**Backhoe attachment for small tractors**

**Who needs it**
- Smallholders and drainage contractors who own a category 1 tractor and dig a few weeks a year. A separate excavator costs them too much.

**What it is**
- A hydraulic backhoe that hangs on the tractor's three-point hitch, runs on its oil and carries its own operator's seat.

**Digging targets**
- Depth at least 1.9 m; reach at ground level at least 2.7 m from the swing pivot.
- Trench no wider than 500 mm.
- Swing at least 160 degrees; bucket rotation at least 150 degrees.
- Peak force at the teeth: 12 kN by curling the bucket, 6 kN by drawing the arm in.

**Standing and travelling**
- Stabilizers at least 1.9 m apart, lifting 2 t between them.
- Mass with bucket at most 550 kg.
- On the road, jolts of 2.5 times its own weight.

**Safety and handling**
- Digging must never fold the seat up towards the tractor.
- A full bucket swung into its stop does no damage.
- The handhold takes a 500 N pull, each control lever 100 N at the knob.
- Control pattern to ISO 10968.

**Must fit**
- ISO 730 category 1: lower pins 22 mm, 683 mm between shoulders; top pin 19 mm. The tractor's top pin lies 420 to 550 mm ahead of the lower pins, depending on make.
- Tractor oil: 23 to 34 l/min at 155 bar.

**Environment**
- Mud, rain and outdoor storage. The owner greases it with a hand gun.

**Business**
- 400 a year.
- Factory cost at most €3,500.
- We are welded-steel farm machinery makers. There is no money for forging dies or large press tools, and most of our labour is ordinary welding.

**Design reasoning**

**What sets the sizes**

Depth, reach and force at the teeth size the arm; the jolts on the road size the hitch. I put the boom's foot 405 mm above the ground and 240 mm behind the swing axis, and make the boom 1,220 mm and the dipperstick 1,010 mm between pins. The tooth tips lie 592 mm from the bucket pin. With the boom 54 degrees down, the depth is 1,220 sin 54° + 1,010 + 592 − 405, about 2.2 m. The dipperstick stops 9 degrees short of straight, which still gives 3.03 m of reach.

Oil at 155 bar on a 63 mm bore pushes with 48 kN. At the dipperstick's heel, 220 mm from its pivot, that is 10.6 kNm, or 6.6 kN at the teeth 1.6 m away. The bucket's linkage gives 48.3 × 220/200 × 150/592 = 13.5 kN near mid-travel, and I expect about 14.3 kN at the best angle. A 50 mm bore would save weight, but it has 63% of the area: 9 kN and 4.2 kN, both short.

The cost limit settles the rest of the hydraulics. All seven cylinders share one bore, one 32 mm rod, one gland and one set of seals; lengths, stop sleeves and mountings differ. The swing, limited to 100 bar, could use a smaller bore, but at 400 machines a year one section means 2,800 alike sets.

**Swinging through half a circle**

Two cylinders lie side by side in the mainframe, cross-connected so that one pushes while the other pulls. In the middle they give (31.2 + 23.1 kN) × 63 mm = 3.4 kNm at 100 bar. The trouble comes at 90 degrees, where the pushing cylinder has gone over centre and works against the other. If I pin the cylinders at their tails, some 255 mm farther back, the two torques cancel there and the arm stalls. So they rock on trunnions close behind their glands: 23.1 × 113 − 31.2 × 56 leaves 0.9 kNm. This costs two bolted anchor plates with plugged bronze bushes, which need no grease.

Orifices of 1.6 mm in the valve's swing ports hold the speed. At 0.5 rad/s in the middle of the swing the cylinders take 5,430 mm² × 63 mm × 0.5 = 0.17 l/s, about what such a hole passes at 100 bar. A full bucket at reach, which I estimate at 1,100 kg m², then carries 138 J into the stop, and the oil still pushes. A 200 J rubber buffer on each side is there to take it, 165 mm from the axis.

**A hitch that cannot fold**

An ordinary top link, pinned at both ends, would let a hard dig lift the frame and the seat. I use a rigid 40 x 80 mm bar, held by two bolts between braces and pinned only to the tractor. The braces are bolted to columns on the deck; by themselves they would turn about that bolt, so two diagonal stays tie them down to lugs on the rear wall. Seven holes in the bar give four settings, with the tractor's top pin 397 to 575 mm ahead of the lower pins.

At 2.5 g the machine weighs 590 × 9.81 × 2.5 = 14.5 kN. I take its folded centre of mass 0.65 m behind the lower pins. In the longest setting, with the lower links sloping 10 degrees, those links carry 14.5 × 1.23/0.356 = 50 kN and the tractor's pin presses across the bar with 31.3 kN. Over 385 mm that is 12 kNm on 42 cm³, or 285 MPa, and tension brings it to about 300 MPa. S355 would have little margin there, so the bar is 42CrMo4, bought quenched and tempered, which yields at about 650 MPa in this thickness. The stays pull with about 57 kN each and the columns press on the rear wall with nearly 40 kN each, so I leave 85 mm of wall above its hose window. At the edge of the window's upper corners I estimate 360 MPa in an 8 mm wall, just past the steel's yield. The wall is therefore 12 mm thick, which brings it to 360 × 8/12 = 240 MPa.

**Plates, pins and teeth**

Nearly everything structural is S355 plate, laser cut, folded where needed and MIG welded in fixtures. Castings or forgings for the arm would need tooling that we can't pay for. Boom and dipperstick are boxes. The boom's sides are 8 mm, but its top and belly are 10 mm, because the box has to stay open at its foot for the cylinder and hoses. Tubes and bosses pass through the side plates with 0.4 mm of play for weld distortion. The tongues and the plates on the king pins are welded on one ground mandrel, so that the bores line up.

Pins are 42CrMo4, hardened and ground where they run. The one at the heel sees about 26.8 kN × 27 mm on a 24.7 mm diameter, close to 500 MPa, so annealed bar will not do. Cylinder tubes get their ports welded on before honing and their bases after it. At the 172 bar of the port reliefs the 6 mm wall sees 100 MPa.

The bucket is 440 mm wide outside, with a rolled 5 mm shell and a 15 mm edge of 450 HB plate. Teeth and their shanks are the one place for casting: 1,200 of each a year carry a wax mould, and a tapered socket can't be cut from plate. A worn tooth comes off when its spring pin is driven out.

I buy the six-spool open-centre valve, seat, bronze bushes, buffers, seals, hoses, ball joints and fasteners. Two joysticks work dipperstick and swing on the left, boom and bucket on the right, and two short levers between them work the stabilizers.

The seat is 0.7 m above the deck, so without a rest the feet would hang and could slip into the swing frame. On each side of the control tower a footrest stands 205 mm above the deck, and a toe board closes its front, 100 mm higher. Both are 4 mm plate, welded to the deck.

**Putting it together**

The mainframe gets its swing bearings. The swing cylinders, set between their anchors, then slide in from the digging side and are bolted down. Buffers and the finished control tower follow. The swing frame goes on with its thrust washer and two king pins, then the boom cylinder, boom, dipperstick, bucket and linkage. Stabilizers, hitch bars and seat come last.

**Check against the brief**

The changes called for below aren't in the model yet, and all of them hold up its release.

- Depth 2.2 m (at least 1.9), reach 3.03 m (at least 2.7), trench 440 mm (at most 500): met.
- Swing 180 degrees (at least 160), bucket rotation 177 degrees (at least 150): met.
- Forces 13.5 kN and 6.6 kN, for 12 and 6: met.
- Stabilizers 2.11 m apart between pad centres on level ground, 2.03 m at full drop, for 1.9 m: met. The lift is least at full drop, 48.3 × 170/686 = 12 kN a side, or 2.4 t together, for 2 t: met.
- Mass 590 kg: missed by 40 kg. The rigid hitch and the swing anchors are heavy, and I keep both. Will the buyer take that and what the changes add? If not, the frame must lose plate as well as the arm, to be worked out: the 0.33 m of reach to spare is only about 15 kg of boom, at 45 kg a metre.
- Road jolts: to be tested. By the sums above, the rear wall sees 240 MPa and yields at 355, and the bar sees 300 MPa and yields at about 650. The stress in the stays' bends is still to be worked out.
- Seat cannot fold up: the rigid bar and stays leave it no joint to fold on, but their strength in digging isn't shown. Pressing the boom down lifts the frame and pushes on the stays, so their buckling load must be worked out.
- Full bucket into the stop: to be tested, as the inertia is estimated and the arm can gain speed near the end, where the cylinders take less oil per degree. At 0.6 rad/s it already brings 198 J, before the oil's push, so the swing needs cushioning or bigger buffers, to be sized before that test.
- Handhold: 102 MPa in the tube and about 73 MPa in its shelf with the pull in the middle. At one corner the tube sees up to twice that, so it and the shelf's welds to the 4 mm tower are to be pull-tested.
- Levers: 92 MPa in the joysticks, 170 MPa in the thinner stabilizer handles, so the rods hold; the linkage behind them is to be tested.
- Control pattern: met. ISO puts the dipperstick on the left and the boom on the right, and so do the valve's sections.
- Hitch pins: met, with 22 mm lower pins, 683 mm between shoulders and a 19.5 mm hole for the 19 mm top pin. No tractor in the range is more than 30 mm from a setting, which tips the frame by less than 4 degrees.
- Oil supply: met; the valve is rated for 40 l/min, the tractor gives at most 34, and the main relief opens at 155 bar.
- Mud and greasing: every loaded pivot has a nipple, except the plugged trunnions; weathering is to be tested.
- Cost: not costed; parts and welding hours must be priced against the €3,500. The common cylinder section, flat plate and bought valve serve it.

Some weak spots remain. The stabilizers reach only about 0.1 m below the ground. On rough ground a pad can hang and the machine tip, so their cylinders need more stroke, to be worked out against the spread. The hoses have about 25 mm of room under the dipperstick cylinder's base with the boom raised, and the pins have 0.3 mm of play. A tucked-in bucket can meet a lowered stabilizer at full swing, so the stabilizers must stand farther from the swing axis; how far is open. Swinging hard with the teeth stuck deep and close in may pass yield in small spots near the boom's foot, so the manual forbids it. A cracked boom can fall on someone, so its foot also needs stiffening, to be worked out.

design.py (build123d, millimetres) builds the pieces and their assembly, and ends with product, the parts list, where each made piece names the folder of its shop programs. Part 1 of 3:

FILE: design.py
"""Hydraulic backhoe attachment for a category 1 tractor. The origin is on the ground under the swing axis."""
from collections import namedtuple
from math import acos, asin, atan2, cos, degrees, dist, radians, sin, tan

from build123d import *


SIDE, ACROSS, WORLD, FLIP = Rot(90, 0, 0), Plane.YZ.location, Location(), Rot(180, 0, 0)
BOTH, SIDES = (-1, 1), ("near", "far")

# Pins, bosses and retainers
pin_d, main_d, king_d, pin_play = 25, 32, 40, 0.3
boss_d, main_boss_d, weld_gap = 45, 55, 0.4
boss_len, boss_in, main_boss_len, short_boss_len = 55, 38, 40, 27
knuckle_len, knuckle_nipple = 31, 23  # the bosses of the bucket link on the pin that the ram pushes
cross_d, cross_in = 8.5, 12  # cross bolts, from the end of a boss
tube_len, cheek_in, cheek_t = 128, 65, 15  # every link pivot: a cross tube between two cheeks
cheek_out = cheek_in + cheek_t
keeper_arm, keeper_t, keeper_hole, pin_proud = 42, 12, 10.5, 20
link_pin_len, short_pin_len = 2 * (cheek_out + pin_proud), 126
bush_d, bush_len, king_bush_d, bush_tight = 38, 35, 48, 0.05  # s6 bushes in H7 seats
jig_d = 7  # holes that hold a plate down while it is bored
vent_d = 6  # lets the air out of a tube that is welded shut
lock_d, lock_len, lock_clip_at, head_d, head_h, nipple_d = 20, 135, 122, 30, 10, 6
nipple_thread, king_nipple = 10, -60  # the swing bearings are greased through the tongues, from the near side

# Cylinders: one bore and one rod for all seven
Ram = namedtuple("Ram", "closed stroke sleeve")
ARM_RAM, BUCKET_RAM, LEG_RAM, SWING_RAM = Ram(750, 396, 100), Ram(585, 355, 35), Ram(495, 305, 0), Ram(400, 212, 0)
bore, barrel_d, rod_d, rod_play, piston_play = 63, 75, 32, 0.1, 0.2
base_back, blind_back, base_chamfer, base_len, spigot_len, recess_d, recess_z = 30, -6, 8, 45, 10, 40, 21  # a swing cylinder's base has no pin
piston_len, piston_bore, sleeve_d, stub_d, seat_d, stub_thread = 30, 22, 45, 20, 21.95, 26
nose_d, nose_len, land_len, gland_thread_d, gland_thread_len, flange_len = 53, 14, 24, 68, 18, 10
gland_in = nose_len + land_len + gland_thread_len
fine_pitch, relief, lead_in, spanner_r = 1.5, 4, 6, 29
gland_core_d, gland_neck_d = gland_thread_d - 1.083 * fine_pitch, gland_thread_d - 3
gland_thread_z = nose_len + land_len - relief
ring_bore, ring_cord = 56, 4  # O-rings of piston and gland
backup_t = 1.5  # keeps an O-ring out of the running gap
ring_d, ring_w, ring_z = ring_bore + 0.4, ring_cord + 1.2, nose_len + 3  # their grooves; the gland's ends 4 short of the barrel's lead-in
piston_groove_w, gland_groove_w = ring_w + 2 * backup_t, ring_w + backup_t
seat_cord, seat_groove_d, seat_groove_w, seat_groove_z = 2, 25.1, 3, 18  # an O-ring between piston and rod
cup_d, cup_w, cup_z = 40, 7, 44
wiper_d, wiper_w, wiper_z, wiper_mouth = 40, 5, 59, 37.5  # ISO 6195 A: the lip stands out through the mouth
Eye = namedtuple("Eye", "d hole flat")
ROD_EYE, KNUCKLE_EYE, eye_w = Eye(50, pin_d, 19), Eye(60, main_d, 25), 64
port_d, port_pitch, port_h, port_w, base_port_z, oil_d = 14.29, 1.411, 18, 25, 29, 8  # SAE J1926 9/16-18
spot_d, spot_h = 25, 2.5  # the flat that an elbow's washer seats on
mouth_d, mouth_h, mouth_angle = 15.7, 2.5, 12  # the cone that wedges its O-ring, with a seat of 45 degrees below
throat_d = mouth_d - 2 * mouth_h * tan(radians(mouth_angle))
elbow_h, elbow_len = 13, 22

# Mainframe
front_x, rear_x, wall_t, rear_t = -130, -530, 8, 12
floor_z, floor_t, deck_z, deck_t, deck_half = 321, 10, 667, 8, 320
floor_top, deck_top, floor_front = floor_z + floor_t, deck_z + deck_t, front_x + 5
tongue_t, tongue_r, thrust_t, swing_lock_x = 25, 45, 10, -75
wing_x, wing_y, splay = -280, 240, 5
hose_slot = [(-158, -45, 13), (-158, 45, 13)]
supply_hole, side_hole_z, grommet_d = (-345, 95), 615, 50  # hoses pass here
stow = (-175, 185)  # lock pins ride in the deck while digging
buffer_y, buffer_z, buffer_d, buffer_len, buffer_post_d = 165, 350, 63, 54, 65  # in line with the floor
sill_h, rib_h, rib_end = 50, 60, -180  # stiffeners under floor and deck
lintel_h, lintel_r = 85, 50  # the rear wall over its window carries the seat columns, and with them the top link
rest_x, rest_y, rest_z, rest_w, rest_t = -340, 235, 878, 140, 4  # a footrest on each side of the tower, over the stowed lock pins
toe_x, toe_h = -140, 100  # the toe board closes its front

# Swing drive. The cylinders rock on trunnions close behind their glands, so the one that pulls keeps its leverage when the other is over centre:
# at 100 bar, 3.4 kNm in the middle, 0.9 out to 90 degrees and 2.2 back from there
swing_pivot, swing_pin = (-225, 60), (100, 65)
trunnion_w, trunnion_t, trunnion_back, journal_d = 100, 40, 48, 30  # back: from the head port
anchor_t, anchor_w, anchor_half, anchor_hole = 20, 90, 205, 17.5
anchor_bolts, ledge_t, ledge_y = [(x, 182) for x in (-23, 23)], tongue_t, 145
restrictor_d, orifice_d = 10, 1.6  # they hold the swing to 0.5 rad/s, so that a full bucket at reach brings a buffer 160 J
boom_orifice_d = 2.4  # in the line from the boom ram's rod side: a full bucket sinks no faster than the pump fills the ram

# Three-point hitch, ISO 730 category 1
beam, beam_wall, beam_x, beam_half = 80, 6, -490, 410
beam_play = 1  # in the ears' windows, for the tube's tolerance
beam_z = floor_z - beam / 2
hitch_span, hitch_gap, hitch_d, top_hole, hitch_at, ear_t = 683, 48, 22, 19.5, (-620, 270), 10
hitch_pin_len, clip_at, clip_hole = 85, hitch_gap + 2 * ear_t + 2.5, 4.5
brace_at, brace_slope, brace_holes, brace_t, brace_h = (-392, 875), 10, (250, 430), 12, 120
bar_w, bar_h, bar_len, bar_pitch, hitch_hole = 40, 80, 625, 60, 17.5
bar_holes = [30 + i * bar_pitch for i in range(7)]  # four settings: the tractor's top pin 400 to 575 ahead of the lower ones
top_pin_x, spacer_d = bar_len - 30, 35
stay_t, stay_w, stay_z, stay_r, stay_foot = 12, 100, 390, 26, 35
stay_lug_in, stay_lug_t, stay_lug_top = 242, 12, 620  # the stays pull on the rear wall, where the frame's sides back it
tie_w, tie_t, tie_back = 50, 12, 65  # takes the spread of the stays, level with their bolts
stay_x = brace_at[0] - brace_holes[0] * cos(radians(brace_slope))
stay_top = brace_at[1] - brace_holes[0] * sin(radians(brace_slope))
column_in, ear_in = bar_w / 2 + brace_t, hitch_span / 2 - ear_t

# Seat
strap_x, strap_z, strap_top, strap_t, strap_w, strap_r = -548, 1040, 1200, 12, 100, 26
strap_run, strap_drop = 192, 75
strap_path = [(strap_x + strap_run, strap_z - strap_drop), (strap_x, strap_z), (strap_x, strap_top)]
post_w, post_h, post_t, post_z, post_hole, post_holes = 80, 30, 6, 1080, 13.5, (30, 60, 90, 120, 150)
seat_x, seat_z, seat_t = -680, 1300, 6
seat_holes = [(x, y) for x in (-90, 70) for y in (-85, 85)]

# Control tower
tower_x, tower_top, tower_half, tower_deep, tower_lean, tower_t, tower_r = -175, 1458, 140, 135, 4, 4, 6
tower_z, web_x = deck_top + tongue_t, tower_x - tower_t
cover_t, cover_r, cover_len, cover_deep, cover_holes, cap_t = 2, 3, 500, 60, (110, 355), 3
lug_t, lug_holes = 6, [(-316, 920), (-254, 920), (-254, 740)]
spool_pitch, spool_d, spool_z, spool_travel, tang_t = 40, 16, 1160, 8, 8
spool_lifts = [spool_travel, 13] + [spool_travel] * 4  # the boom's spool goes on into float
valve_z, valve_h, valve_deep, valve_half, valve_ports = 945, 180, 75, 128, (1000, 1070)
valve_holes = [(y, z) for y in (-72, 72) for z in (960, 1110)]
link_d, link_len, link_side, link_lean, link_end = 8, 255, 6, 7, 9  # control rods
ball_z = spool_z + (link_len ** 2 - link_lean ** 2) ** 0.5
stud_len, stud_thread, socket_len, socket_depth = 13, 8, 30, 12  # DIN 71802 M8
block_bore, shoulder_len, shoulder_thread = 12, 30, 16  # ISO 7379 12 x 30
lever_pin_d, spool_pin_d, hub_r = 12, 6, 13
E_CLIP = {spool_pin_d: (5, 11, 0.7), lever_pin_d: (9, 18.5, 1.1)}  # DIN 6799: groove, outside, thickness
block_len, block_w, block_h, block_rise, crank_t, lever_t, bracket_t = 29, 65, 40, 16, 12, 10, 5
block_y, block_arm = 1.5 * spool_pitch + link_side, spool_pitch - link_side + link_lean
pivot = (web_x - shoulder_len / 2, ball_z + block_rise)
spool_x = pivot[0] - block_len / 2 - stud_len - link_side
crank_ball = (spool_x - link_lean - pivot[0], -block_rise)
Handle = namedtuple("Handle", "d r straight out angle top")  # a rod that is cranked outward
STICK, LEG_HANDLE, stick_lean, stick_root = Handle(14, 25, 35, 85, 45, 230), Handle(10, 20, 45, 28, 35, 140), 22, 35
knob_d, knob_seat, knob_stud, knob_stud_len = 40, 18, 10, 12
grip_d, grip_len, grip_thread = 20, 40, 12
grab_d, grab_wall, grab_half, grab_rise, grab_reach, grab_bend, grab_r, grab_lean = 25, 3, 110, 345, 190, 78, 55, 14
shelf_t, shelf_r, shelf_z, shelf_len, shelf_seat = 8, 15, 1384, 56, 34

# Swing frame
foot, ram_pin, boom_lock = (240, 405), (198, 621), (215, 545)
frame_in, frame_t, fork_t, fork_gap, heel_t = 33, 10, 15, 2.5, 25
frame_out = frame_in + frame_t
heel_z = floor_top + tongue_t + thrust_t
swing_z = heel_z + heel_t + 1 + eye_w / 2
wing_z = swing_z + eye_w / 2 + 1
fork_z, chin_z = (deck_top - fork_gap - fork_t, deck_top + tongue_t + fork_gap), floor_top - fork_gap - fork_t
lower_grip, upper_grip, collar_len, collar_bore = heel_z + heel_t - chin_z, fork_z[1] + fork_t - fork_z[0], 26, king_d + 0.5
undercut = (1, 6, 1.2)  # under the head of a ground pin: depth, width and radius
lower_king_len, upper_king_len = lower_grip + collar_len, upper_grip + collar_len
buffer_post_len = -floor_front - frame_out - buffer_len
anchor_in = swing_z - floor_top - ledge_t - anchor_t
chin_x, notch_x, throat_x, back_x, fork_reach, wing_reach = 95, 135, 80, 50, 135, 185
guard_t, guard_leg, guard_grip, guard_gap = 2.5, 15, 0.3, 5  # strips on the edges that hoses bend over; they stop short of the welds
axle_t, axle_flat, axle_holes, axle_hole, axle_sink = 5, 8, [(-20, -20), (20, -20)], 6.6, 13.44  # a holder on a flat at each end keeps the boom ram's pin from turning
ram_pin_half, flat_r = frame_out + axle_t, 0.5
flat_z = frame_out - flat_r

# Boom, along its own axis
boom_len, boom_angle, boom_raised, boom_in, boom_t, skin_t = 1220, 68.5, 75, 50, 8, 6
knee, boom_ram = (316, 275), (945, 28)
boom_gun = (682, 0, 35)  # the grease gun's way through the top, to the ram's base
boom_top, boom_belly = ((320, 204), (1190, 33)), ((70, -54), (1190, -39))
boom_skin_t, fishtail = 10, [(-10, 0, 36), (30, 0, 20)]  # top and belly keep the box square at its open foot; the top runs out in a fishtail
boom_nose = [(1180, y0 + (y1 - y0) * (1180 - x0) / (x1 - x0) + lift) for ((x0, y0), (x1, y1)), lift in ((boom_belly, boom_skin_t), (boom_top, 0))]  # shuts the box against twisting

# Dipperstick, along its own axis
dipper_len, dipper_angle, dipper_in, lap_t = 1010, -110.5, 54, 8
lap_in = dipper_in + skin_t
tip_len, foot_len = 2 * lap_in - 2, 2 * boom_in - 2
heel, bucket_ram, guide_pin = (-187, 115), (105, 133), (860, 0)
dipper_top, dipper_belly, dipper_end = ((75, 74), (980, 21)), ((160, -35), (980, -29)), ((88, 66), (160, -27))
guide_len, bucket_link_len, link_t = 220, 255, 12

# Bucket, with its floor along x
bucket_angle, bucket_in, bucket_side_t, crank = -80, 212, 8, (-120, 92)
shell_at, shell_r, shell_t, shell_wrap, shell_top, shell_end = (10, 260), 150, 5, 153, 125, 150
sole_y = shell_at[1] + shell_r
tail_angle, tail_h = 160, 8  # the ears run out along the shell's curve, and spread the link's push over it
edge_len, edge_t, edge_bevel, edge_under, edge_land, lip_beam, lip_wall = 150, 15, 35, 5, 3, 80, 6
tooth_w, tooth_tip_w, tooth_pitch, tooth_len = 50, 40, 180, 130
shoulder_x, wedge_len, wedge_r, wedge_play, wedge_room = 28, 46, 4, 0.3, 1  # a tooth is socketed on the wedge of a welded shank and bears on its shoulder
wedge_root, wedge_tip = (9, 34, 31), (6, 30, 13)  # height of the middle, width and thickness
roll_pin_d, roll_pin_len, roll_pin_x, roll_pin_z = 8, 35, shoulder_x + 16, -9.5  # 8.5 to 8.8 across before it is driven in; a drift frees a worn tooth

# Stabilizers, outward from the side of the mainframe
leg_hinge, leg_ram, leg_len, leg_lug, leg_in, leg_t = (90, 305), (55, 530), 760, (665, 85), 33, 10
web_t, web_from, web_len, web_half = 5, 35, 690, 27
pad_z, pad_t, pad_half, pad_len, pad_point, pad_lip, pad_r = 95, 6, 92, 200, 35, 35, 8
leg_angle = -degrees(asin((leg_hinge[1] - pad_z) / leg_len))


def polar(at, length, angle):
    return at[0] + length * cos(radians(angle)), at[1] + length * sin(radians(angle))


def heading(a, b):
    return degrees(atan2(b[1] - a[1], b[0] - a[0]))


def outline(corners):
    """The face inside a belt that runs anticlockwise round circles (x, y, radius); a negative radius is a hollow."""
    spans = []
    for a, b in zip(corners, corners[1:] + corners[:1]):
        out = heading(a, b) - 90 - degrees(asin((b[2] - a[2]) / dist(a[:2], b[:2])))
        spans.append((polar(a, a[2], out), polar(b, b[2], out)))
    with BuildSketch() as sketch:
        with BuildLine():
            for (start, end), (following, _) in zip(spans, spans[1:] + spans[:1]):
                line = Line(start, end)
                if dist(end, following) > 1e-6:
                    TangentArc(end, following, tangent=line % 1)
        make_face()
    return sketch.sketch


def rectangle(x0, y0, x1, y1, r=0):
    return [(x0 + r, y0 + r, r), (x1 - r, y0 + r, r), (x1 - r, y1 - r, r), (x0 + r, y1 - r, r)]


def mirrored(corners):
    """An outline that is symmetric about x, from its upper half."""
    return corners + [(x, -y, r) for x, y, r in corners[::-1] if y]


def plate(t, corners, holes=(), windows=()):
    with BuildPart() as part:
        with BuildSketch():
            add(outline(corners))
            for window in windows:
                add(outline(window), mode=Mode.SUBTRACT)
            for x, y, d in holes:
                with Locations((x, y)):
                    Circle(d / 2, mode=Mode.SUBTRACT)
        extrude(amount=t)
    return part.part


def strip(t, length, width, holes=()):
    return plate(t, rectangle(0, -width / 2, length, width / 2), holes)


def folded(t, r, path, width):
    """Sheet bent along a centre line with inside radius r, and its width about z = 0."""
    with BuildPart() as part:
        with BuildSketch():
            with BuildLine():
                FilletPolyline(*path, radius=r + t / 2)
            trace(line_width=t)
        extrude(amount=width / 2, both=True, dir=(0, 0, 1))
    return part.part


def turned(*profile):
    """A profile of (diameter, z), revolved about z."""
    with BuildPart() as part:
        with BuildSketch(Plane.XZ):
            Polygon(*[(d / 2, z) for d, z in profile], align=None)
        revolve()
    return part.part


def drilled(body, plane, d, *places, depth=None):
    """Holes square to a plane: right through, or so deep behind it."""
    with BuildPart() as part:
        add(body)
        with BuildSketch(plane):
            with Locations(*places):
                Circle(d / 2)
        extrude(amount=-(depth or 1000), both=not depth, mode=Mode.SUBTRACT)
    return part.part


def sleeve(d, hole, length):
    return turned((hole, 0), (d - 2, 0), (d, 1), (d, length - 1), (d - 2, length), (hole, length))


def greased(d, hole, length, z=None):
    """A sleeve with the tapped hole for a grease nipple, toward -x."""
    return drilled(sleeve(d, hole, length), Plane.YZ, nipple_d, (0, z or length / 2), depth=d)


def pin(d, z0, z1):
    return turned((0, z0), (d - 4, z0), (d, z0 + 2), (d, z1 - 2), (d - 4, z1), (0, z1))


def headed_pin(d, length, head_d):
    return turned((0, -length), (d - 4, -length), (d, 2 - length), (d, 0), (head_d, 0), (head_d, head_h - 1), (head_d - 2, head_h), (0, head_h))


def kept(at, angle, d=pin_d):
    """A pin's hole, and the tapped hole of its retainer."""
    return [(*at, d), (*polar(at, keeper_arm, angle), 8)]


# Mainframe

def side_y(x):
    """The inner face of a side plate."""
    return wing_y - wall_t / cos(radians(splay)) - (x - wing_x) * tan(radians(splay))


def make_floor():
    return plate(floor_t, mirrored([(floor_front - 10, side_y(front_x) + 8, 10), (rear_x + 2, side_y(rear_x) + 8, 10)]))


def make_deck():
    holes = [(x, s * y, d) for x, y, d in ((*stow, lock_d + 1), (*supply_hole, grommet_d)) for s in BOTH]
    return plate(deck_t, rectangle(rear_x - 25, -deck_half, front_x + 8, deck_half, 25), holes, [hose_slot])


TONGUE_NIPPLE = Rot(0, 0, king_nipple) * Pos(tongue_r, 0, tongue_t / 2) * Rot(0, 90, 0)


def tongue_blank():
    holes = [(0, 0, king_bush_d), (swing_lock_x, 0, lock_d + 1), (-110, -35, jig_d), (-110, 35, jig_d)]
    return plate(tongue_t, mirrored([(0, 0, tongue_r), (-175, 90, 30), (-295, 105, 15)]), holes, [hose_slot])


def make_tongue():
    body = drilled(tongue_blank(), Plane(TONGUE_NIPPLE), nipple_d, (0, 0), depth=nipple_thread)
    return drilled(body, Plane(TONGUE_NIPPLE), nipple_d - 1, (0, 0), depth=tongue_r)


def make_frame_side():
    back, front = [(x - wing_x) / cos(radians(splay)) for x in (rear_x + rear_t + wall_t * sin(radians(splay)), front_x - wall_t)]
    return plate(wall_t, rectangle(back, floor_top, front, deck_z), [(0, side_hole_z, grommet_d)])


def make_rear_wall():
    half = side_y(rear_x) + wall_t
    window = (-200, 482, 200, deck_z - lintel_h)
    return plate(rear_t, rectangle(-half, floor_top, half, deck_z), windows=[rectangle(*window, 25)[:2] + rectangle(*window, lintel_r)[2:]])


def make_front_wall():
    half = side_y(front_x) + 2 * wall_t
    return plate(wall_t, rectangle(-half, 530, half, deck_z))


def make_sill():
    half = side_y(front_x) + wall_t
    return plate(wall_t, [(half, floor_z, 0), (-half, floor_z, 0), (-half, floor_z - sill_h / 2, 0), (-half / 2, floor_z - sill_h, 0), (half / 2, floor_z - sill_h, 0), (half, floor_z - sill_h / 2, 0)])


def make_deck_rib():
    back = rear_x + rear_t
    return plate(wall_t, [(rib_end, deck_z, 0), (back, deck_z, 0), (back, deck_z - rib_h / 2, 0), (-400, deck_z - rib_h, 0), (-300, deck_z - rib_h, 0), (rib_end, deck_z - rib_h / 4, 0)])


def make_anchor_ledge():
    back = swing_pivot[0] - anchor_w / 2
    corners = [(back, ledge_y, 0), (floor_front, ledge_y, 0), (floor_front, side_y(floor_front), 0), (back, side_y(back), 0)]
    return plate(ledge_t, corners, [(swing_pivot[0] + x, y, 16) for x, y in anchor_bolts])


def make_anchor():
    holes = [(s * y, x, d) for x, y, d in [(0, swing_pivot[1], bush_d)] + [(*at, anchor_hole) for at in anchor_bolts] for s in BOTH]
    return plate(anchor_t, rectangle(-anchor_half, -anchor_w / 2, anchor_half, anchor_w / 2, 20), holes)


def make_frame_cheek():
    corners = [(0, deck_z, 0), (0, floor_top, 0), (15, floor_top, 0), (*leg_hinge, 40), (*leg_ram, 45), (70, deck_z, 0)]
    return plate(cheek_t, corners, kept(leg_hinge, 100) + kept(leg_ram, -90))


def make_buffer_post():
    return drilled(pin(buffer_post_d, 0, buffer_post_len), Plane.XY, 10, (0, 0))


def make_tower_lug():
    corners = [(-360, deck_top, 0), (front_x + 4, deck_top, 0), (front_x - 16, 1080, 20), (-160, 1080, 20), (-215, 975, -25), (-330, 935, 15)]
    return plate(lug_t, corners, [(*at, 11) for at in lug_holes])


def make_toe_board():
    half, top = rest_w / 2, rest_z + rest_t / 2 + toe_h
    return plate(rest_t, [(half, deck_top, 0), (half - 20, top - 20, 20), (20 - half, top - 20, 20), (-half, deck_top, 0)])


def make_footrest():
    return folded(rest_t, tower_r, [(rest_x, deck_top), (rest_x, rest_z), (toe_x, rest_z)], rest_w)


def make_seat_column():
    slope = heading(*strap_path[:2])
    under = polar(strap_path[0], strap_t / 2, slope + 90)
    corners = [(strap_x + 3, deck_top, 0), (-356, deck_top, 0), (*under, 0), (*polar(under, 180, slope), 0), (strap_x + 3, 1000, 0)]
    return plate(wall_t, corners, [(*brace_at, hitch_hole)])


def make_seat_strap():
    return drilled(folded(strap_t, strap_r, strap_path, strap_w), Plane.YZ, post_hole, *[(post_z + z, 0) for z in post_holes[:3:2]])


def make_hitch_beam():
    return box_tube(beam, beam_wall, 2 * beam_half)


def box_tube(w, wall, length):
    with BuildPart() as part:
        with BuildSketch():
            RectangleRounded(w, w, 2 * wall)
            RectangleRounded(w - 2 * wall, w - 2 * wall, wall, mode=Mode.SUBTRACT)
        extrude(amount=length / 2, both=True)
    return part.part


def make_hitch_ear():
    half = beam / 2
    corners = [(*hitch_at, 45), (-445, 205, 20), (-445, 330, 20), (-535, 330, 20)]
    return plate(ear_t, corners, [(*hitch_at, hitch_d + 0.4)], [rectangle(beam_x - half, beam_z - half - beam_play, beam_x + half + beam_play, beam_z + half, 10)])


def make_stay_lug():
    x = stay_x - tie_back + tie_t
    corners = [(rear_x, floor_top, 0), (rear_x, stay_lug_top, 0), (x, stay_z + tie_w / 2, 20), (x, floor_top + 20, 20)]
    return plate(stay_lug_t, corners, [(stay_x, stay_z, hitch_hole)])

def make_hitch_tie():
    return strip(tie_t, 2 * stay_lug_in, tie_w)


# Hitch and seat

def make_brace():
    middle = (brace_holes[0], 0, brace_h / 2)
    return plate(brace_t, [(0, 0, 30), middle, (brace_holes[1], 0, 30), middle], [(x, 0, hitch_hole) for x in (0, *brace_holes)])


def make_brace_spacer():
    return sleeve(spacer_d, hitch_hole, bar_w)


def make_top_bar():
    with BuildPart() as part:
        Box(bar_len, bar_h, bar_w, align=(Align.MIN, Align.CENTER, Align.CENTER))
        with Locations(*[(x, 0) for x in bar_holes]):
            Hole(hitch_hole / 2)
        with Locations((top_pin_x, 0)):
            Hole(top_hole / 2)
    return part.part


stay_in, stay_out = column_in + stay_t / 2, stay_lug_in - stay_t / 2
stay_path = [(stay_in, stay_top + 30), (stay_in, stay_top - stay_foot), (stay_out, stay_z + stay_foot), (stay_out, stay_z - 30)]


def make_stay():
    return drilled(folded(stay_t, stay_r, stay_path, stay_w), Plane.YZ, hitch_hole, (stay_top, 0), (stay_z, 0))


def make_hitch_pin():
    return drilled(headed_pin(hitch_d, hitch_pin_len, head_d), Plane.YZ, clip_hole, (0, -clip_at))


def make_lock_pin():
    return drilled(headed_pin(lock_d, lock_len, head_d), Plane.YZ, clip_hole, (0, -lock_clip_at))

def make_seat_post():
    with BuildPart() as part:
        with BuildSketch():
            Rectangle(post_w, post_h, align=(Align.CENTER, Align.MIN))
            with Locations((0, post_t)):
                Rectangle(post_w - 2 * post_t, post_h, align=(Align.CENTER, Align.MIN), mode=Mode.SUBTRACT)
        extrude(amount=seat_z - post_z)
    return drilled(part.part, Plane.XZ, post_hole, *[(0, z) for z in post_holes])


def make_seat_plate():
    return plate(seat_t, rectangle(-130, -110, 140, 110, 20), [(*at, 9) for at in seat_holes])


def make_seat_gusset():
    return plate(seat_t, [(strap_x - 13, seat_z, 0), (-790, seat_z, 0), (-790, seat_z - 8, 0), (-690, seat_z - 12, 0), (-665, seat_z - 32, 0), (strap_x - 13, seat_z - 32, 0)])


def make_seat():
    rows = [(224, 54, 0, 165, 0.3), (214, 53, 0, 195, 0.7), (185, 51, 0, 215, 0.95), (100, 47, 0, 228, 1), (0, 45, 0, 232, 1), (-65, 49, 10, 232, 1),
            (-122, 78, 42, 230, 1), (-156, 132, 66, 226, 1), (-180, 195, 72, 215, 1), (-191, 228, 72, 195, 0.8), (-195, 241, 72, 160, 0.35)]  # x, z, tilt, half width, fullness
    half = [(0.55, -24), (0.9, -12), (1, 18), (0.92, 44), (0.76, 40), (0.5, 27)]
    with BuildPart() as part:
        for x, z, tilt, w, full in rows:
            with BuildSketch(Plane(Pos(x, 0, z) * Rot(0, tilt, 0) * ACROSS)):
                with BuildLine():
                    Spline(*[(w * a, full * b) for a, b in [(0, -25), *half, (0, 24), *[(-a, b) for a, b in half[::-1]]]], periodic=True)
                make_face()
        loft()
        with BuildSketch():
            RectangleRounded(250, 220, 20)
        extrude(amount=40)
    return drilled(part.part, -Plane.XY, 8, *seat_holes, depth=18)


# Control tower

def channel(half, deep, t):
    """The centre line of a U whose outer faces are x = 0 and y = +-half."""
    return [(deep, t / 2 - half), (t / 2, t / 2 - half), (t / 2, half - t / 2), (deep, half - t / 2)]


COVER = Pos(tower_x - tower_deep, 0, tower_top) * Rot(0, tower_lean, 0)
cover_screws = [(COVER * Pos(cover_deep - 22, 0, -z)).position for z in cover_holes]
shroud_path = [(tower_x - x, y) for x, y in channel(tower_half, 200, tower_t)]
cover_path = channel(tower_half + cover_t, cover_deep, cover_t)


def make_tower_shroud():
    with BuildPart() as part:
        with Locations((0, 0, (tower_z + tower_top) / 2)):
            add(folded(tower_t, tower_r, shroud_path, tower_top - tower_z))
        split(bisect_by=Plane(COVER * Pos(8, 0, 0) * Rot(0, 90, 0)))
        with BuildSketch(Plane.YZ):
            add(outline(rectangle(spool_ys[0] - 16, valve_ports[0] - 20, spool_ys[-1] + 16, valve_ports[1] + 20, 8)))
            with Locations(*valve_holes):
                Circle(9 / 2)
            with Locations((-block_y, ball_z), (block_y, ball_z)):
                Circle(10 / 2)
        extrude(amount=web_x, mode=Mode.SUBTRACT)
    return drilled(drilled(part.part, Plane.XZ, 11, *lug_holes), Plane.XZ, 10.5, *[(p.X, p.Z) for p in cover_screws])


def make_tower_cover():
    with BuildPart() as part:
        with Locations((0, 0, 10 - cover_len / 2)):
            add(folded(cover_t, cover_r, cover_path, cover_len + 20))
        split(bisect_by=Plane.XY.rotated((0, -tower_lean, 0)), keep=Keep.BOTTOM)
    return drilled(part.part, Plane.XZ, 9, *[(cover_deep - 22, -z) for z in cover_holes])


def make_tower_cap():
    half = tower_half + cover_t + 3
    return plate(cap_t, mirrored([(-55, 58, -10), (-3, 71, 3), (-5, half - 5, 5), (2 - tower_deep, half - 5, 5)]))


shelf_path = [(tower_x + shelf_t / 2, tower_top - 3), (tower_x + shelf_t / 2, shelf_z), polar((tower_x + shelf_t / 2, shelf_z), shelf_len, -grab_lean)]
grab_top = polar((0, grab_rise), grab_reach, 90 + grab_bend)
grab_path = [(0, -grab_half, 0), (0, -grab_half, grab_rise), (grab_top[0], -grab_half, grab_top[1]), (grab_top[0], grab_half, grab_top[1]), (0, grab_half, grab_rise), (0, grab_half, 0)]


def handle_path(h):
    return [(0, 0, 0), (0, 0, h.straight), (h.out, 0, h.straight + h.out / tan(radians(h.angle))), (h.out, 0, h.top)]


def bent(path, r, d, wall=0):
    with BuildPart() as part:
        with BuildLine() as line:
            FilletPolyline(*path, radius=r)
        with BuildSketch(Plane(path[0], z_dir=Vector(path[1]) - Vector(path[0]))):
            Circle(d / 2)
            if wall:
                Circle(d / 2 - wall, mode=Mode.SUBTRACT)
        sweep(path=line.line)
    return part.part


def make_grab_shelf():
    body = drilled(folded(shelf_t, shelf_r, shelf_path, 2 * grab_half + 50), Plane.YZ, 10, (ball_z, -block_y), (ball_z, block_y))
    ledge = Plane(Pos(*shelf_path[1]) * Rot(0, 0, -grab_lean) * Rot(90, 0, 0))
    return drilled(body, ledge, vent_d, (shelf_seat, -grab_half), (shelf_seat, grab_half))


def make_grab_bar():
    return bent(grab_path, grab_r, grab_d, grab_wall)


def make_handle(h):
    return bent(handle_path(h), h.r, h.d)


def make_stick():
    end = Plane.XY.offset(STICK.top)
    body = drilled(make_handle(STICK), end, knob_stud, (STICK.out, 0), depth=knob_stud_len + 3)
    return drilled(body, end, knob_stud - 1.5, (STICK.out, 0), depth=knob_stud_len + 6)


def make_crank(t):
    left, right = [polar(polar((0, 0), stick_root, 90 + stick_lean), s * 10, stick_lean) for s in (-1, 1)]
    return plate(t, [(*crank_ball, 11), (0, 0, hub_r), (*right, 0), (*left, 0), (-27, 6, -8)], [(0, 0, lever_pin_d), (*crank_ball, link_d)])


def make_lever_bracket():
    reach = web_x - pivot[0]
    return plate(bracket_t, [(0, 0, hub_r), (reach, -25, 0), (reach, 20, 0)], [(0, 0, lever_pin_d)])


block_in = stud_len - 0.5  # from the block's bore to the face that its crank runs on


def make_stick_block():
    with BuildPart() as part:
        with Locations((0, block_w / 2 - block_in, block_rise / 2)):
            Box(block_len, block_w, block_h)
    body = drilled(drilled(part.part, Plane.YZ, block_bore, (0, 0)), Plane.YZ, link_d, (block_arm, 0))
    return drilled(body, Plane.XZ, lever_pin_d, (0, block_rise))


flat_len, link_top = 22, link_len - socket_len + socket_depth


def make_control_rod():
    with BuildPart() as part:
        with BuildSketch(Plane.XY.offset(flat_len - link_end)):
            Rectangle(1.96 * link_d, 0.4 * link_d)
        extrude(amount=-flat_len)
        with BuildSketch(Plane.XY.offset(flat_len - link_end)):
            Rectangle(1.96 * link_d, 0.4 * link_d)
        with BuildSketch(Plane.XY.offset(flat_len - link_end + 1.2 * link_d)):
            Circle(link_d / 2)
        loft()
        with BuildSketch(Plane.XY.offset(flat_len - link_end + 1.2 * link_d)):
            Circle(link_d / 2)
        extrude(amount=link_top - flat_len + link_end - 1.2 * link_d)
    return drilled(part.part, Plane.XZ, spool_pin_d, (0, 0))


spool_ys = [(i - 2.5) * spool_pitch for i in range(6)]
collar_z = valve_z - 20
port_x = web_x + 24
restricted = [(spool_ys[-1], z) for z in valve_ports] + [(spool_ys[1], valve_ports[1])]  # both ports of the swing, and the boom's rod side


def make_valve():
    with BuildPart() as part:
        with Locations((web_x, 0, valve_z)):
            Box(valve_deep, 2 * valve_half, valve_h, align=(Align.MAX, Align.CENTER, Align.MIN))
        with BuildSketch(Plane.YZ.offset(web_x)):
            with Locations(*[(y, z) for y in spool_ys for z in valve_ports]):
                RegularPolygon(11, 6, major_radius=False)
        extrude(amount=port_x - web_x)  # 3/4-16 work ports with their adapters
        with BuildSketch(Plane.XY.offset(valve_z)):
            with Locations(*[(spool_x, y) for y in spool_ys]):
                Circle(16)
            with Locations((web_x - 22, -110), (web_x - 22, 110)):
                Circle(11)
        extrude(amount=-40)  # spring bonnets, inlet and outlet
        for y, lift in zip(spool_ys, spool_lifts):
            with Locations((spool_x, y, collar_z - 5 - spool_travel)):
                Cylinder(12.5, 10 + spool_travel + lift, align=(Align.CENTER, Align.CENTER, Align.MIN), mode=Mode.SUBTRACT)
                Cylinder(spool_d / 2 + 0.02, 300, align=(Align.CENTER, Align.CENTER, Align.MIN), mode=Mode.SUBTRACT)
    body = drilled(part.part, Plane.YZ.offset(port_x), restrictor_d, *restricted, depth=20)
    return drilled(body, Plane.YZ.offset(web_x), 8, *valve_holes, depth=18)


def make_restrictor(orifice):
    with BuildPart() as part:
        add(ring(restrictor_d, orifice, 8))
        with BuildSketch(Plane.XY.offset(8)):
            RegularPolygon(2.5, 6, major_radius=False)
        extrude(amount=-4, mode=Mode.SUBTRACT)
    return part.part


def make_spool():
    z = collar_z - spool_z
    with BuildPart() as part:
        add(turned((0, z - 5), (24, z - 5), (24, z + 5), (spool_d, z + 5), (spool_d, 9), (0, 9)))
        with Locations(*[(0, s * tang_t, 0) for s in (-1, 1)]):
            Box(20, tang_t, 30, mode=Mode.SUBTRACT)
    return drilled(part.part, Plane.XZ, spool_pin_d, (0, 0))


def make_ball_stud():
    with BuildPart() as part:
        Sphere(6.5)
        add(turned((0, 0), (7, 0), (7, 10), (12, 11), (12, stud_len), (8, stud_len), (8, stud_len + stud_thread), (0, stud_len + stud_thread)), rotation=(90, 0, 0))
    return part.part


def make_ball_socket():
    with BuildPart() as part:
        Sphere(10)
        add(turned((0, 0), (13, 0), (13, -socket_len), (link_d, -socket_len), (link_d, socket_depth + 3 - socket_len), (0, socket_depth + 3 - socket_len)))
        Sphere(6.55, mode=Mode.SUBTRACT)
        add(turned((0, 0), (6, 0), (11, 4), (17, 8), (40, 8), (40, 12), (0, 12)), rotation=(90, 0, 0), mode=Mode.SUBTRACT)
    return part.part


def make_knob():
    with BuildPart() as part:
        with Locations((0, 0, knob_seat)):
            Sphere(knob_d / 2)
        split(bisect_by=Plane.XY)
        Cylinder(knob_stud / 2, knob_stud_len, align=(Align.CENTER, Align.CENTER, Align.MAX))
    return part.part


def make_grip():
    with BuildPart() as part:
        Cylinder(grip_d / 2, grip_len, align=(Align.CENTER, Align.CENTER, Align.MIN))
        fillet(part.edges().sort_by(Axis.Z)[-1], 0.4 * grip_d)
        Cylinder(LEG_HANDLE.d / 2, grip_thread + 3, align=(Align.CENTER, Align.CENTER, Align.MIN), mode=Mode.SUBTRACT)
    return part.part


# Swing frame

def make_swing_side():
    top = fork_z[1] + fork_t + 6
    corners = [(chin_x, chin_z - 6, 0), (140, chin_z - 6, 0), (*foot, 45), (*ram_pin, 42), (125, top - 15, 15), (back_x, top, 0), (back_x, fork_z[1], 0), (throat_x, fork_z[1], 0),
               (throat_x, fork_z[0] + fork_t, 0), (back_x, fork_z[0] + fork_t, 0), (back_x, wing_z + fork_t, 0), (notch_x, wing_z + fork_t, 0), (notch_x, heel_z, 0), (chin_x, heel_z, 0)]
    screws = [(ram_pin[0] + x, ram_pin[1] + y, 6) for x, y in axle_holes]
    return plate(frame_t, corners, [(*foot, main_boss_d + weld_gap), (*ram_pin, pin_d), (*boom_lock, lock_d + 1), *screws])


def axle_blank():
    return plate(axle_t, rectangle(-32, -32, 32, -axle_flat - 0.2, 3), [(*at, axle_hole) for at in axle_holes])


def make_axle_holder():
    with BuildPart() as part:
        add(axle_blank())
        with Locations(*[(*at, axle_t) for at in axle_holes]):
            CounterSinkHole(axle_hole / 2, axle_sink / 2, counter_sink_angle=90)
    return part.part


def make_swing_fork():
    half = [(fork_reach, frame_in, 0), (back_x, frame_in, 0), (back_x, frame_out, 0), (0, 0, frame_out)]
    return plate(fork_t, half + [(swing_lock_x, 0, 25)] + [(x, -y, r) for x, y, r in half[::-1]], [(0, 0, king_d), (swing_lock_x, 0, lock_d + 1)])


def rod_ears(reach):
    """The right half of a plate that carries the swing cylinders' pins, from its tongue between the sides."""
    return [(reach, frame_in, 0), (notch_x, frame_in, 0), (notch_x, frame_out, 0), (*swing_pin, 32)]


def make_swing_heel():
    holes = [(x, s * y, d) for x, y, d in ((*swing_pin, pin_d), (55, 25, jig_d)) for s in BOTH]
    return plate(heel_t, mirrored(rod_ears(195) + [(0, 0, tongue_r)]), [(0, 0, king_d), *holes])


def make_swing_wing():
    return plate(fork_t, mirrored(rod_ears(wing_reach) + [(*polar(swing_pin, keeper_arm, 180), 16)]), [hole for s in BOTH for hole in kept((swing_pin[0], s * swing_pin[1]), 180)])


def make_swing_back():
    return strip(frame_t, fork_z[0] - wing_z - fork_t, 2 * frame_in)


def make_foot_tube():
    return greased(main_boss_d, bush_d, foot_len)


def make_king_pin(length):
    d, (deep, wide, r) = king_d - pin_play, undercut
    with BuildPart() as part:
        add(headed_pin(d, length, main_boss_d))
        with BuildSketch(Plane.XZ) as notch:
            Polygon((d / 2 + deep, -1.5 * wide), (d / 2 + deep, 0), (d / 2 - deep, 0), (d / 2 - deep, -wide / 2), align=None)
            fillet(notch.vertices().group_by(Axis.X)[0].sort_by(Axis.Y)[-1], r)
        revolve(mode=Mode.SUBTRACT)
    return drilled(part.part, Plane.YZ, cross_d, (0, collar_len / 2 - length))


def make_king_collar():
    return drilled(sleeve(main_boss_d, collar_bore, collar_len), Plane.YZ, cross_d, (0, collar_len / 2))


def make_ram_pin():
    with BuildPart() as part:
        add(pin(pin_d - pin_play, -ram_pin_half, ram_pin_half))
        with BuildSketch(Plane.YZ):
            with Locations(*[(-axle_flat, s * (flat_z + 5)) for s in BOTH]):
                RectangleRounded(10, 10, flat_r, align=(Align.MAX, Align.CENTER))
        extrude(amount=pin_d, both=True, mode=Mode.SUBTRACT)
    return part.part


# Boom and dipperstick

def make_boom_side():
    lock = polar((0, 0), dist(foot, boom_lock), heading(foot, boom_lock) - boom_raised)
    corners = [(0, 0, 52), (130, -28, 40), (boom_len, 0, 46), (1095, 475, -400), (*knee, 45), (212, 258, -45)]
    seats = [(0, 0, main_boss_d), (boom_len, 0, main_boss_d), (*knee, boss_d), (*boom_ram, boss_d)]
    return plate(boom_t, corners, [(x, y, d + weld_gap) for x, y, d in seats] + [(*lock, lock_d + 1)])


def make_boom_top():
    return plate(boom_skin_t, rectangle(0, -boom_in, dist(*boom_top), boom_in), [boom_gun], [fishtail])


def make_boom_belly():
    return strip(boom_skin_t, dist(*boom_belly), 2 * boom_in)


def make_boom_nose():
    return strip(skin_t, dist(*boom_nose), 2 * boom_in)


def make_tip_tube():
    return greased(main_boss_d, bush_d, tip_len)


def make_dipper_side():
    corners = [(150, -42, 0), (dipper_len, 0, 35), (690, 850, -800), (270, 95, 30), (150, 95, 0), (58, 90, 0)]
    return plate(skin_t, corners, [(*guide_pin, boss_d + weld_gap), (dipper_len, 0, boss_d + weld_gap)])


def make_dipper_cheek():
    corners = [(0, 0, 48), (240, -17, 15), (290, 85, 15), (*bucket_ram, 45), (*heel, 40)]
    return plate(lap_t, corners, [(0, 0, main_boss_d + weld_gap), (*heel, boss_d + weld_gap), (*bucket_ram, boss_d + weld_gap)])


def make_dipper_top():
    return strip(skin_t, dist(*dipper_top), 2 * dipper_in, [(guide_pin[0] - dipper_top[0][0], 0, 24)])  # for the grease gun


def make_dipper_belly():
    return strip(skin_t, dist(*dipper_belly), 2 * dipper_in)


def make_dipper_end():
    return strip(skin_t, dist(*dipper_end), 2 * dipper_in)


def make_boss():
    return drilled(sleeve(boss_d, pin_d, boss_len), Plane.YZ, cross_d, (0, boss_len - cross_in))


def make_main_boss():
    return drilled(sleeve(main_boss_d, main_d, main_boss_len), Plane.YZ, cross_d, (0, main_boss_len - cross_in))


def make_short_boss():
    return sleeve(boss_d, pin_d, short_boss_len)


def make_knuckle_boss():
    return greased(main_boss_d, main_d, knuckle_len, knuckle_nipple)


def make_cross_tube():
    return greased(boss_d, pin_d, tube_len)


def bolted_pin(d, half):
    return drilled(pin(d - pin_play, -half - 2, half + 2), Plane.YZ, cross_d, (0, half - cross_in), (0, cross_in - half))


def make_arm_pin():
    return bolted_pin(pin_d, boss_in + boss_len)


def make_foot_pin():
    return bolted_pin(main_d, boom_in + main_boss_len)


def make_dipper_pin():
    return bolted_pin(main_d, lap_in + main_boss_len)


def make_link_pin(d):
    return drilled(pin(d - pin_play, pin_proud - link_pin_len, pin_proud), Plane.YZ, keeper_hole, (0, keeper_t / 2), (0, -2 * cheek_out - keeper_t / 2))


def make_short_pin():
    return drilled(pin(pin_d - pin_play, pin_proud - short_pin_len, pin_proud), Plane.YZ, keeper_hole, (0, keeper_t / 2))


# Links and bucket

def make_guide_link():
    return plate(cheek_t, [(0, 0, 26), (guide_len, 0, 31)], kept((0, 0), 0) + kept((guide_len, 0), 180, main_d))


def make_link_side():
    corners = [(0, 0, 38), (68, -81, -60), (bucket_link_len - 60, -81, -60), (bucket_link_len, 0, 32), (bucket_link_len - 60, 81, -60), (68, 81, -60)]
    return plate(link_t, corners, [(0, 0, main_boss_d + weld_gap), (bucket_link_len, 0, boss_d + weld_gap)])


def shell_point(r, along):
    """A point on the bucket's straight top, r from the shell's centre."""
    return polar(polar(shell_at, r, 90 + shell_wrap), along, shell_wrap - 180)


shell_mid = shell_r - shell_t / 2
shell_path = [shell_point(shell_mid, shell_top), shell_point(shell_mid, -shell_mid * tan(radians(shell_wrap / 2))), (shell_end, shell_at[1] + shell_mid)]


def make_bucket_shell():
    return folded(shell_t, shell_r - shell_t, shell_path, 2 * bucket_in)


def make_bucket_side():
    corners = [(*shell_point(shell_r, shell_top + 4), 7), (235, 285, 25), (shell_end + edge_len - 18, sole_y, 7), (*shell_at, shell_r + 7)]
    return plate(bucket_side_t, corners)

def make_bucket_ear():
    shell = [(*shell_point(shell_r, shell_top), 0), (shell_end, sole_y, 0), (*shell_at, shell_r)]
    tail = [(*polar(shell_at, shell_r + h, tail_angle), 0) for h in (-1, tail_h)]
    corners = [(0, 0, 38), (*shell_point(shell_r - 1, shell_top - 8), 0), *tail, (-55, 255, 100), (-250, 175, -100), (*crank, 38)]
    return plate(cheek_t, corners, kept((0, 0), heading((0, 0), crank)) + kept(crank, heading(crank, (0, 0))), [shell])


def make_lip_beam():
    return drilled(box_tube(lip_beam, lip_wall, 2 * bucket_in), Plane.YZ, vent_d, (0, 0), depth=lip_beam)


def make_cutting_edge():
    with BuildPart() as part:
        with BuildSketch(Plane.XZ):
            under, over = [edge_len - rise / tan(radians(edge_bevel)) for rise in (edge_under, edge_t - edge_under - edge_land)]
            Polygon((0, 0), (under, 0), (edge_len, edge_under), (edge_len, edge_under + edge_land), (over, edge_t), (0, edge_t), align=None)
        extrude(amount=bucket_in, both=True)
    return part.part


def tooth_body():
    """Shank and tooth as one."""
    with BuildPart() as part:
        with BuildSketch(Plane.XZ):
            add(outline([(-66, -4, 4), (5, -4, 12), (tooth_len - 2, 3, 2), (5, edge_t + 1, 20), (-66, edge_t + 5, 4)]))
        extrude(amount=tooth_w, both=True)
        with BuildSketch():
            Polygon((-90, -tooth_w / 2), (40, -tooth_w / 2), (tooth_len + 1, -tooth_tip_w / 2), (tooth_len + 1, tooth_tip_w / 2), (40, tooth_w / 2), (-90, tooth_w / 2), align=None)
        extrude(amount=50, both=True, mode=Mode.INTERSECT)
        with BuildSketch(Plane.XZ):
            add(outline(rectangle(-100, 0, 2, edge_t + weld_gap, 2)))
        extrude(amount=tooth_w, both=True, mode=Mode.SUBTRACT)
    return part.part


def wedge(play=0, room=0):
    with BuildPart() as part:
        for x, (z, w, h) in ((shoulder_x, wedge_root), (shoulder_x + wedge_len + room, wedge_tip)):
            with BuildSketch(Plane.YZ.offset(x)):
                with Locations((0, z)):
                    RectangleRounded(w + 2 * play, h + 2 * play, wedge_r + play)
        loft()
        fillet(part.edges().group_by(Axis.X)[-1], wedge_r / 2)
    return part.part

def shank_blank():
    with BuildPart() as part:
        add(tooth_body())
        split(bisect_by=Plane.YZ.offset(shoulder_x), keep=Keep.BOTTOM)
        add(wedge())
        fillet(part.faces().filter_by(Plane.YZ).sort_by(Axis.X)[-2].inner_wires()[0].edges(), wedge_r / 2)
    return part.part


def tooth_blank():
    with BuildPart() as part:
        add(tooth_body())
        split(bisect_by=Plane.YZ.offset(shoulder_x))
        add(wedge(wedge_play, wedge_room), mode=Mode.SUBTRACT)
        fillet(part.faces().sort_by(Axis.X)[0].inner_wires()[0].edges(), wedge_r / 2)
    return part.part


def make_shank():
    return drilled(shank_blank(), Plane.XY, roll_pin_d, (roll_pin_x, 0))


def make_tooth():
    return drilled(tooth_blank(), Plane.XY, roll_pin_d, (roll_pin_x, 0))


# Stabilizers

def make_leg_side():
    corners = [(0, 0, 35), (leg_len, 0, 33), (*leg_lug, 30), (590, 63, -30)]
    return plate(leg_t, corners, [(x, 0, boss_d + weld_gap) for x in (0, leg_len)] + kept(leg_lug, -45))


def make_leg_web():
    return strip(web_t, web_len, 2 * leg_in)


def make_pad_side():
    return plate(leg_t, [(-90, pad_lip - pad_z, 0), (90, pad_lip - pad_z, 0), (90, pad_lip - pad_z + 10, 0), (0, 0, 30), (-90, pad_lip - pad_z + 10, 0)], kept((0, 0), -35))


pad_path = channel(pad_half, pad_lip, pad_t)


def make_pad_sole():
    flat = pad_half - pad_t - pad_r
    with BuildPart() as part:
        add(folded(pad_t, pad_r, pad_path, pad_len))
        with BuildSketch(Plane.YZ):
            Polygon((0, -pad_len / 2 - pad_point), (flat, -pad_len / 2), (flat, pad_len / 2), (0, pad_len / 2 + pad_point), (-flat, pad_len / 2), (-flat, -pad_len / 2), align=None)
        extrude(amount=pad_t)
    return part.part


# Cylinders, along z from the base pin

def barrel_len(ram):
    return spigot_len + piston_len + ram.sleeve + ram.stroke + gland_in


def head_port_z(ram):
    return barrel_len(ram) - gland_in + 6


def eye_of(ram):
    return KNUCKLE_EYE if ram == BUCKET_RAM else ROD_EYE


def rod_len(ram):
    """From the piston's back face to the flat of the eye."""
    return ram.closed - base_len - spigot_len - eye_of(ram).flat


trunnion_z = base_len + head_port_z(SWING_RAM) - trunnion_back


def make_barrel(ram):
    end = barrel_len(ram)
    thread = end - gland_thread_len - relief
    body = turned((bore, 0), (barrel_d - 6, 0), (barrel_d, 3), (barrel_d, end), (gland_thread_d, end), (gland_thread_d, thread + relief), (gland_thread_d + 0.4, thread + relief),
                  (gland_thread_d + 0.4, thread), (gland_core_d, thread), (bore, thread - lead_in))
    return drilled(body, Plane.YZ.offset(barrel_d), oil_d, (0, head_port_z(ram)), depth=barrel_d)


def ported(body, x, z):
    with BuildPart() as part:
        add(body)
        with Locations(Plane.YZ.offset(x) * Pos(0, z)):
            add(turned((0, 0), (mouth_d, 0), (throat_d, -mouth_h), (port_d, (port_d - throat_d) / 2 - mouth_h), (port_d, -x), (0, -x)), mode=Mode.SUBTRACT)
    return part.part


def make_blind_base(back=blind_back):
    top = base_len + spigot_len
    body = turned((0, -back), (barrel_d - 2 * base_chamfer, -back), (barrel_d, base_chamfer - back), (barrel_d, base_len), (bore - piston_play, base_len), (bore - piston_play, top), (recess_d, top), (recess_d, recess_z), (0, recess_z))
    body = drilled(body, Plane.YZ.offset(barrel_d / 2), spot_d, (0, base_port_z), depth=spot_h)
    return ported(body, barrel_d / 2 - spot_h, base_port_z)


def make_base():
    return drilled(drilled(make_blind_base(base_back), Plane.XZ, pin_d, (0, 0)), Plane.XY, nipple_d, (0, 0), depth=base_back)


def make_trunnion():
    """Its journals lie along z, and the barrel along x."""
    with BuildPart() as part:
        Box(trunnion_t, trunnion_w, 2 * (anchor_in - 1))
        add(pin(journal_d - pin_play, 1 - anchor_in - anchor_t, anchor_in + anchor_t - 1))
    return drilled(part.part, Plane.YZ, barrel_d + weld_gap, (0, 0))


def port_blank(stock=0):
    with BuildPart() as part:
        with BuildSketch():
            with Locations((barrel_d / 2 + port_h + stock, 0)):
                Rectangle(2 * port_h, port_w + 3, align=(Align.MAX, Align.CENTER))
            Circle(barrel_d / 2, mode=Mode.SUBTRACT)
        extrude(amount=port_w)
    return part.part


def make_port():
    return ported(port_blank(), barrel_d / 2 + port_h, port_w / 2)


def groove(d, floor, z, w):
    return [(d, z), (floor, z), (floor, z + w), (d, z + w)]


def make_gland():
    land, end = bore - rod_play, gland_in + flange_len
    outside = [(nose_d, 0), (nose_d, nose_len - 2), (land - 2, nose_len - 2), (land, nose_len), *groove(land, ring_d, ring_z, gland_groove_w), (land, gland_thread_z), (gland_thread_d - 2, gland_thread_z),
               (gland_thread_d, gland_thread_z + 1), (gland_thread_d, gland_in - relief), (gland_neck_d, gland_in - relief), (gland_neck_d, gland_in), (barrel_d, gland_in), (barrel_d, end - 1), (barrel_d - 2, end)]
    inside = [(rod_d, 0), *groove(rod_d, cup_d, cup_z, cup_w), (rod_d, wiper_z), *groove(wiper_mouth, wiper_d, wiper_z, wiper_w)[1:], (wiper_mouth, end)]
    return drilled(turned(*outside, *inside[::-1]), Plane.XY.offset(end), 6, (-spanner_r, 0), (spanner_r, 0), depth=6)  # for a pin spanner


def make_piston(ram):
    d, top = bore - piston_play, piston_len + ram.sleeve
    stop = [(sleeve_d, piston_len), (sleeve_d, top), (rod_d + 1, top), (rod_d + 1, piston_len)] * (ram.sleeve > 0)
    return turned((piston_bore, 0), (d - 2, 0), (d, 1), *groove(d, ring_d, (piston_len - piston_groove_w) / 2, piston_groove_w), (d, piston_len - 1), (d - 2, piston_len), *stop, (piston_bore, piston_len),
                  *groove(piston_bore, seat_groove_d, seat_groove_z, seat_groove_w)[::-1])


def make_rod(ram):
    d = rod_d - rod_play
    return turned((0, -stub_thread), (stub_d - 2, -stub_thread), (stub_d, 1 - stub_thread), (stub_d, 5), (seat_d, 8), (seat_d, piston_len), (d - 2, piston_len), (d, piston_len + 3), (d, rod_len(ram)), (0, rod_len(ram)))


def make_eye(eye):
    with BuildPart() as part:
        add(greased(eye.d, eye.hole, eye_w))
        with Locations((eye.flat, 0, 0)):
            Box(eye.d, eye.d, 3 * eye_w, align=(Align.MIN, Align.CENTER, Align.CENTER), mode=Mode.SUBTRACT)
    return part.part


# Bought parts

HEX = {8: (13, 5.3, 6.8, 9.2), 10: (16, 6.4, 8.4, 11.4), 12: (18, 7.5, 10.8, 14.4), 16: (24, 10, 14.8, 19.6), 20: (30, 12.5, 18, 24)}  # across flats, head, nut, lock nut


def make_bolt(d, length):
    with BuildPart() as part:
        with BuildSketch():
            RegularPolygon(HEX[d][0] / 2, 6, major_radius=False)
        extrude(amount=HEX[d][1])
        Cylinder(d / 2, length, align=(Align.CENTER, Align.CENTER, Align.MAX))
    return part.part


def make_nut(d):
    flats, _, body, height = HEX[d]
    with BuildPart() as part:
        with BuildSketch():
            RegularPolygon(flats / 2, 6, major_radius=False)
        extrude(amount=body)
        Cylinder(0.45 * flats, height, align=(Align.CENTER, Align.CENTER, Align.MIN))
        Hole(d / 2)
    return part.part


def plain_nut(d, flats, height):
    with BuildPart() as part:
        with BuildSketch():
            RegularPolygon(flats / 2, 6, major_radius=False)
            Circle(d / 2, mode=Mode.SUBTRACT)
        extrude(amount=height)
    return part.part


def ring(d, hole, length):
    return turned((hole, 0), (d, 0), (d, length), (hole, length))


def make_keeper():
    with BuildPart() as part:
        Cylinder(10, keeper_t, align=(Align.CENTER, Align.CENTER, Align.MIN))
        with BuildSketch(Plane.YZ):
            with Locations((0, keeper_t / 2)):
                Circle(5)
        extrude(amount=-60)
        Hole(5)
    return part.part


def make_clevis_pin(d, grip):
    root, _, t = E_CLIP[d]
    end = -grip - t - d / 4
    return turned((0, 2), (d + 4, 2), (d + 4, 0), (d - 0.1, 0), *[(a, -z) for a, z in groove(d - 0.1, root, grip, t + 0.05)], (d - 0.1, end), (0, end))


def make_clip(root, d, t):
    with BuildPart() as part:
        add(ring(d, root, t))
        Box(d, 0.8 * root, 3 * t, align=(Align.MIN, Align.CENTER, Align.CENTER), mode=Mode.SUBTRACT)
    return part.part


def make_r_clip(d):
    return bent([(-22, 0, 0), (40, 0, 0), (40, 20, 0), (24, 20, 0), (d / 2 + 3, 5, 0), (0, d / 2 + 5.3, 0), (-d / 2 - 3, 5, 0), (-24, 12, 0)], 4, 4)


def make_backup_ring():
    with BuildPart() as part:
        add(ring(bore - 0.04, ring_d + 0.04, backup_t))
        Box(bore, 0.3, 3 * backup_t, align=(Align.MIN, Align.CENTER, Align.CENTER), mode=Mode.SUBTRACT)  # a scarf cut
    return part.part
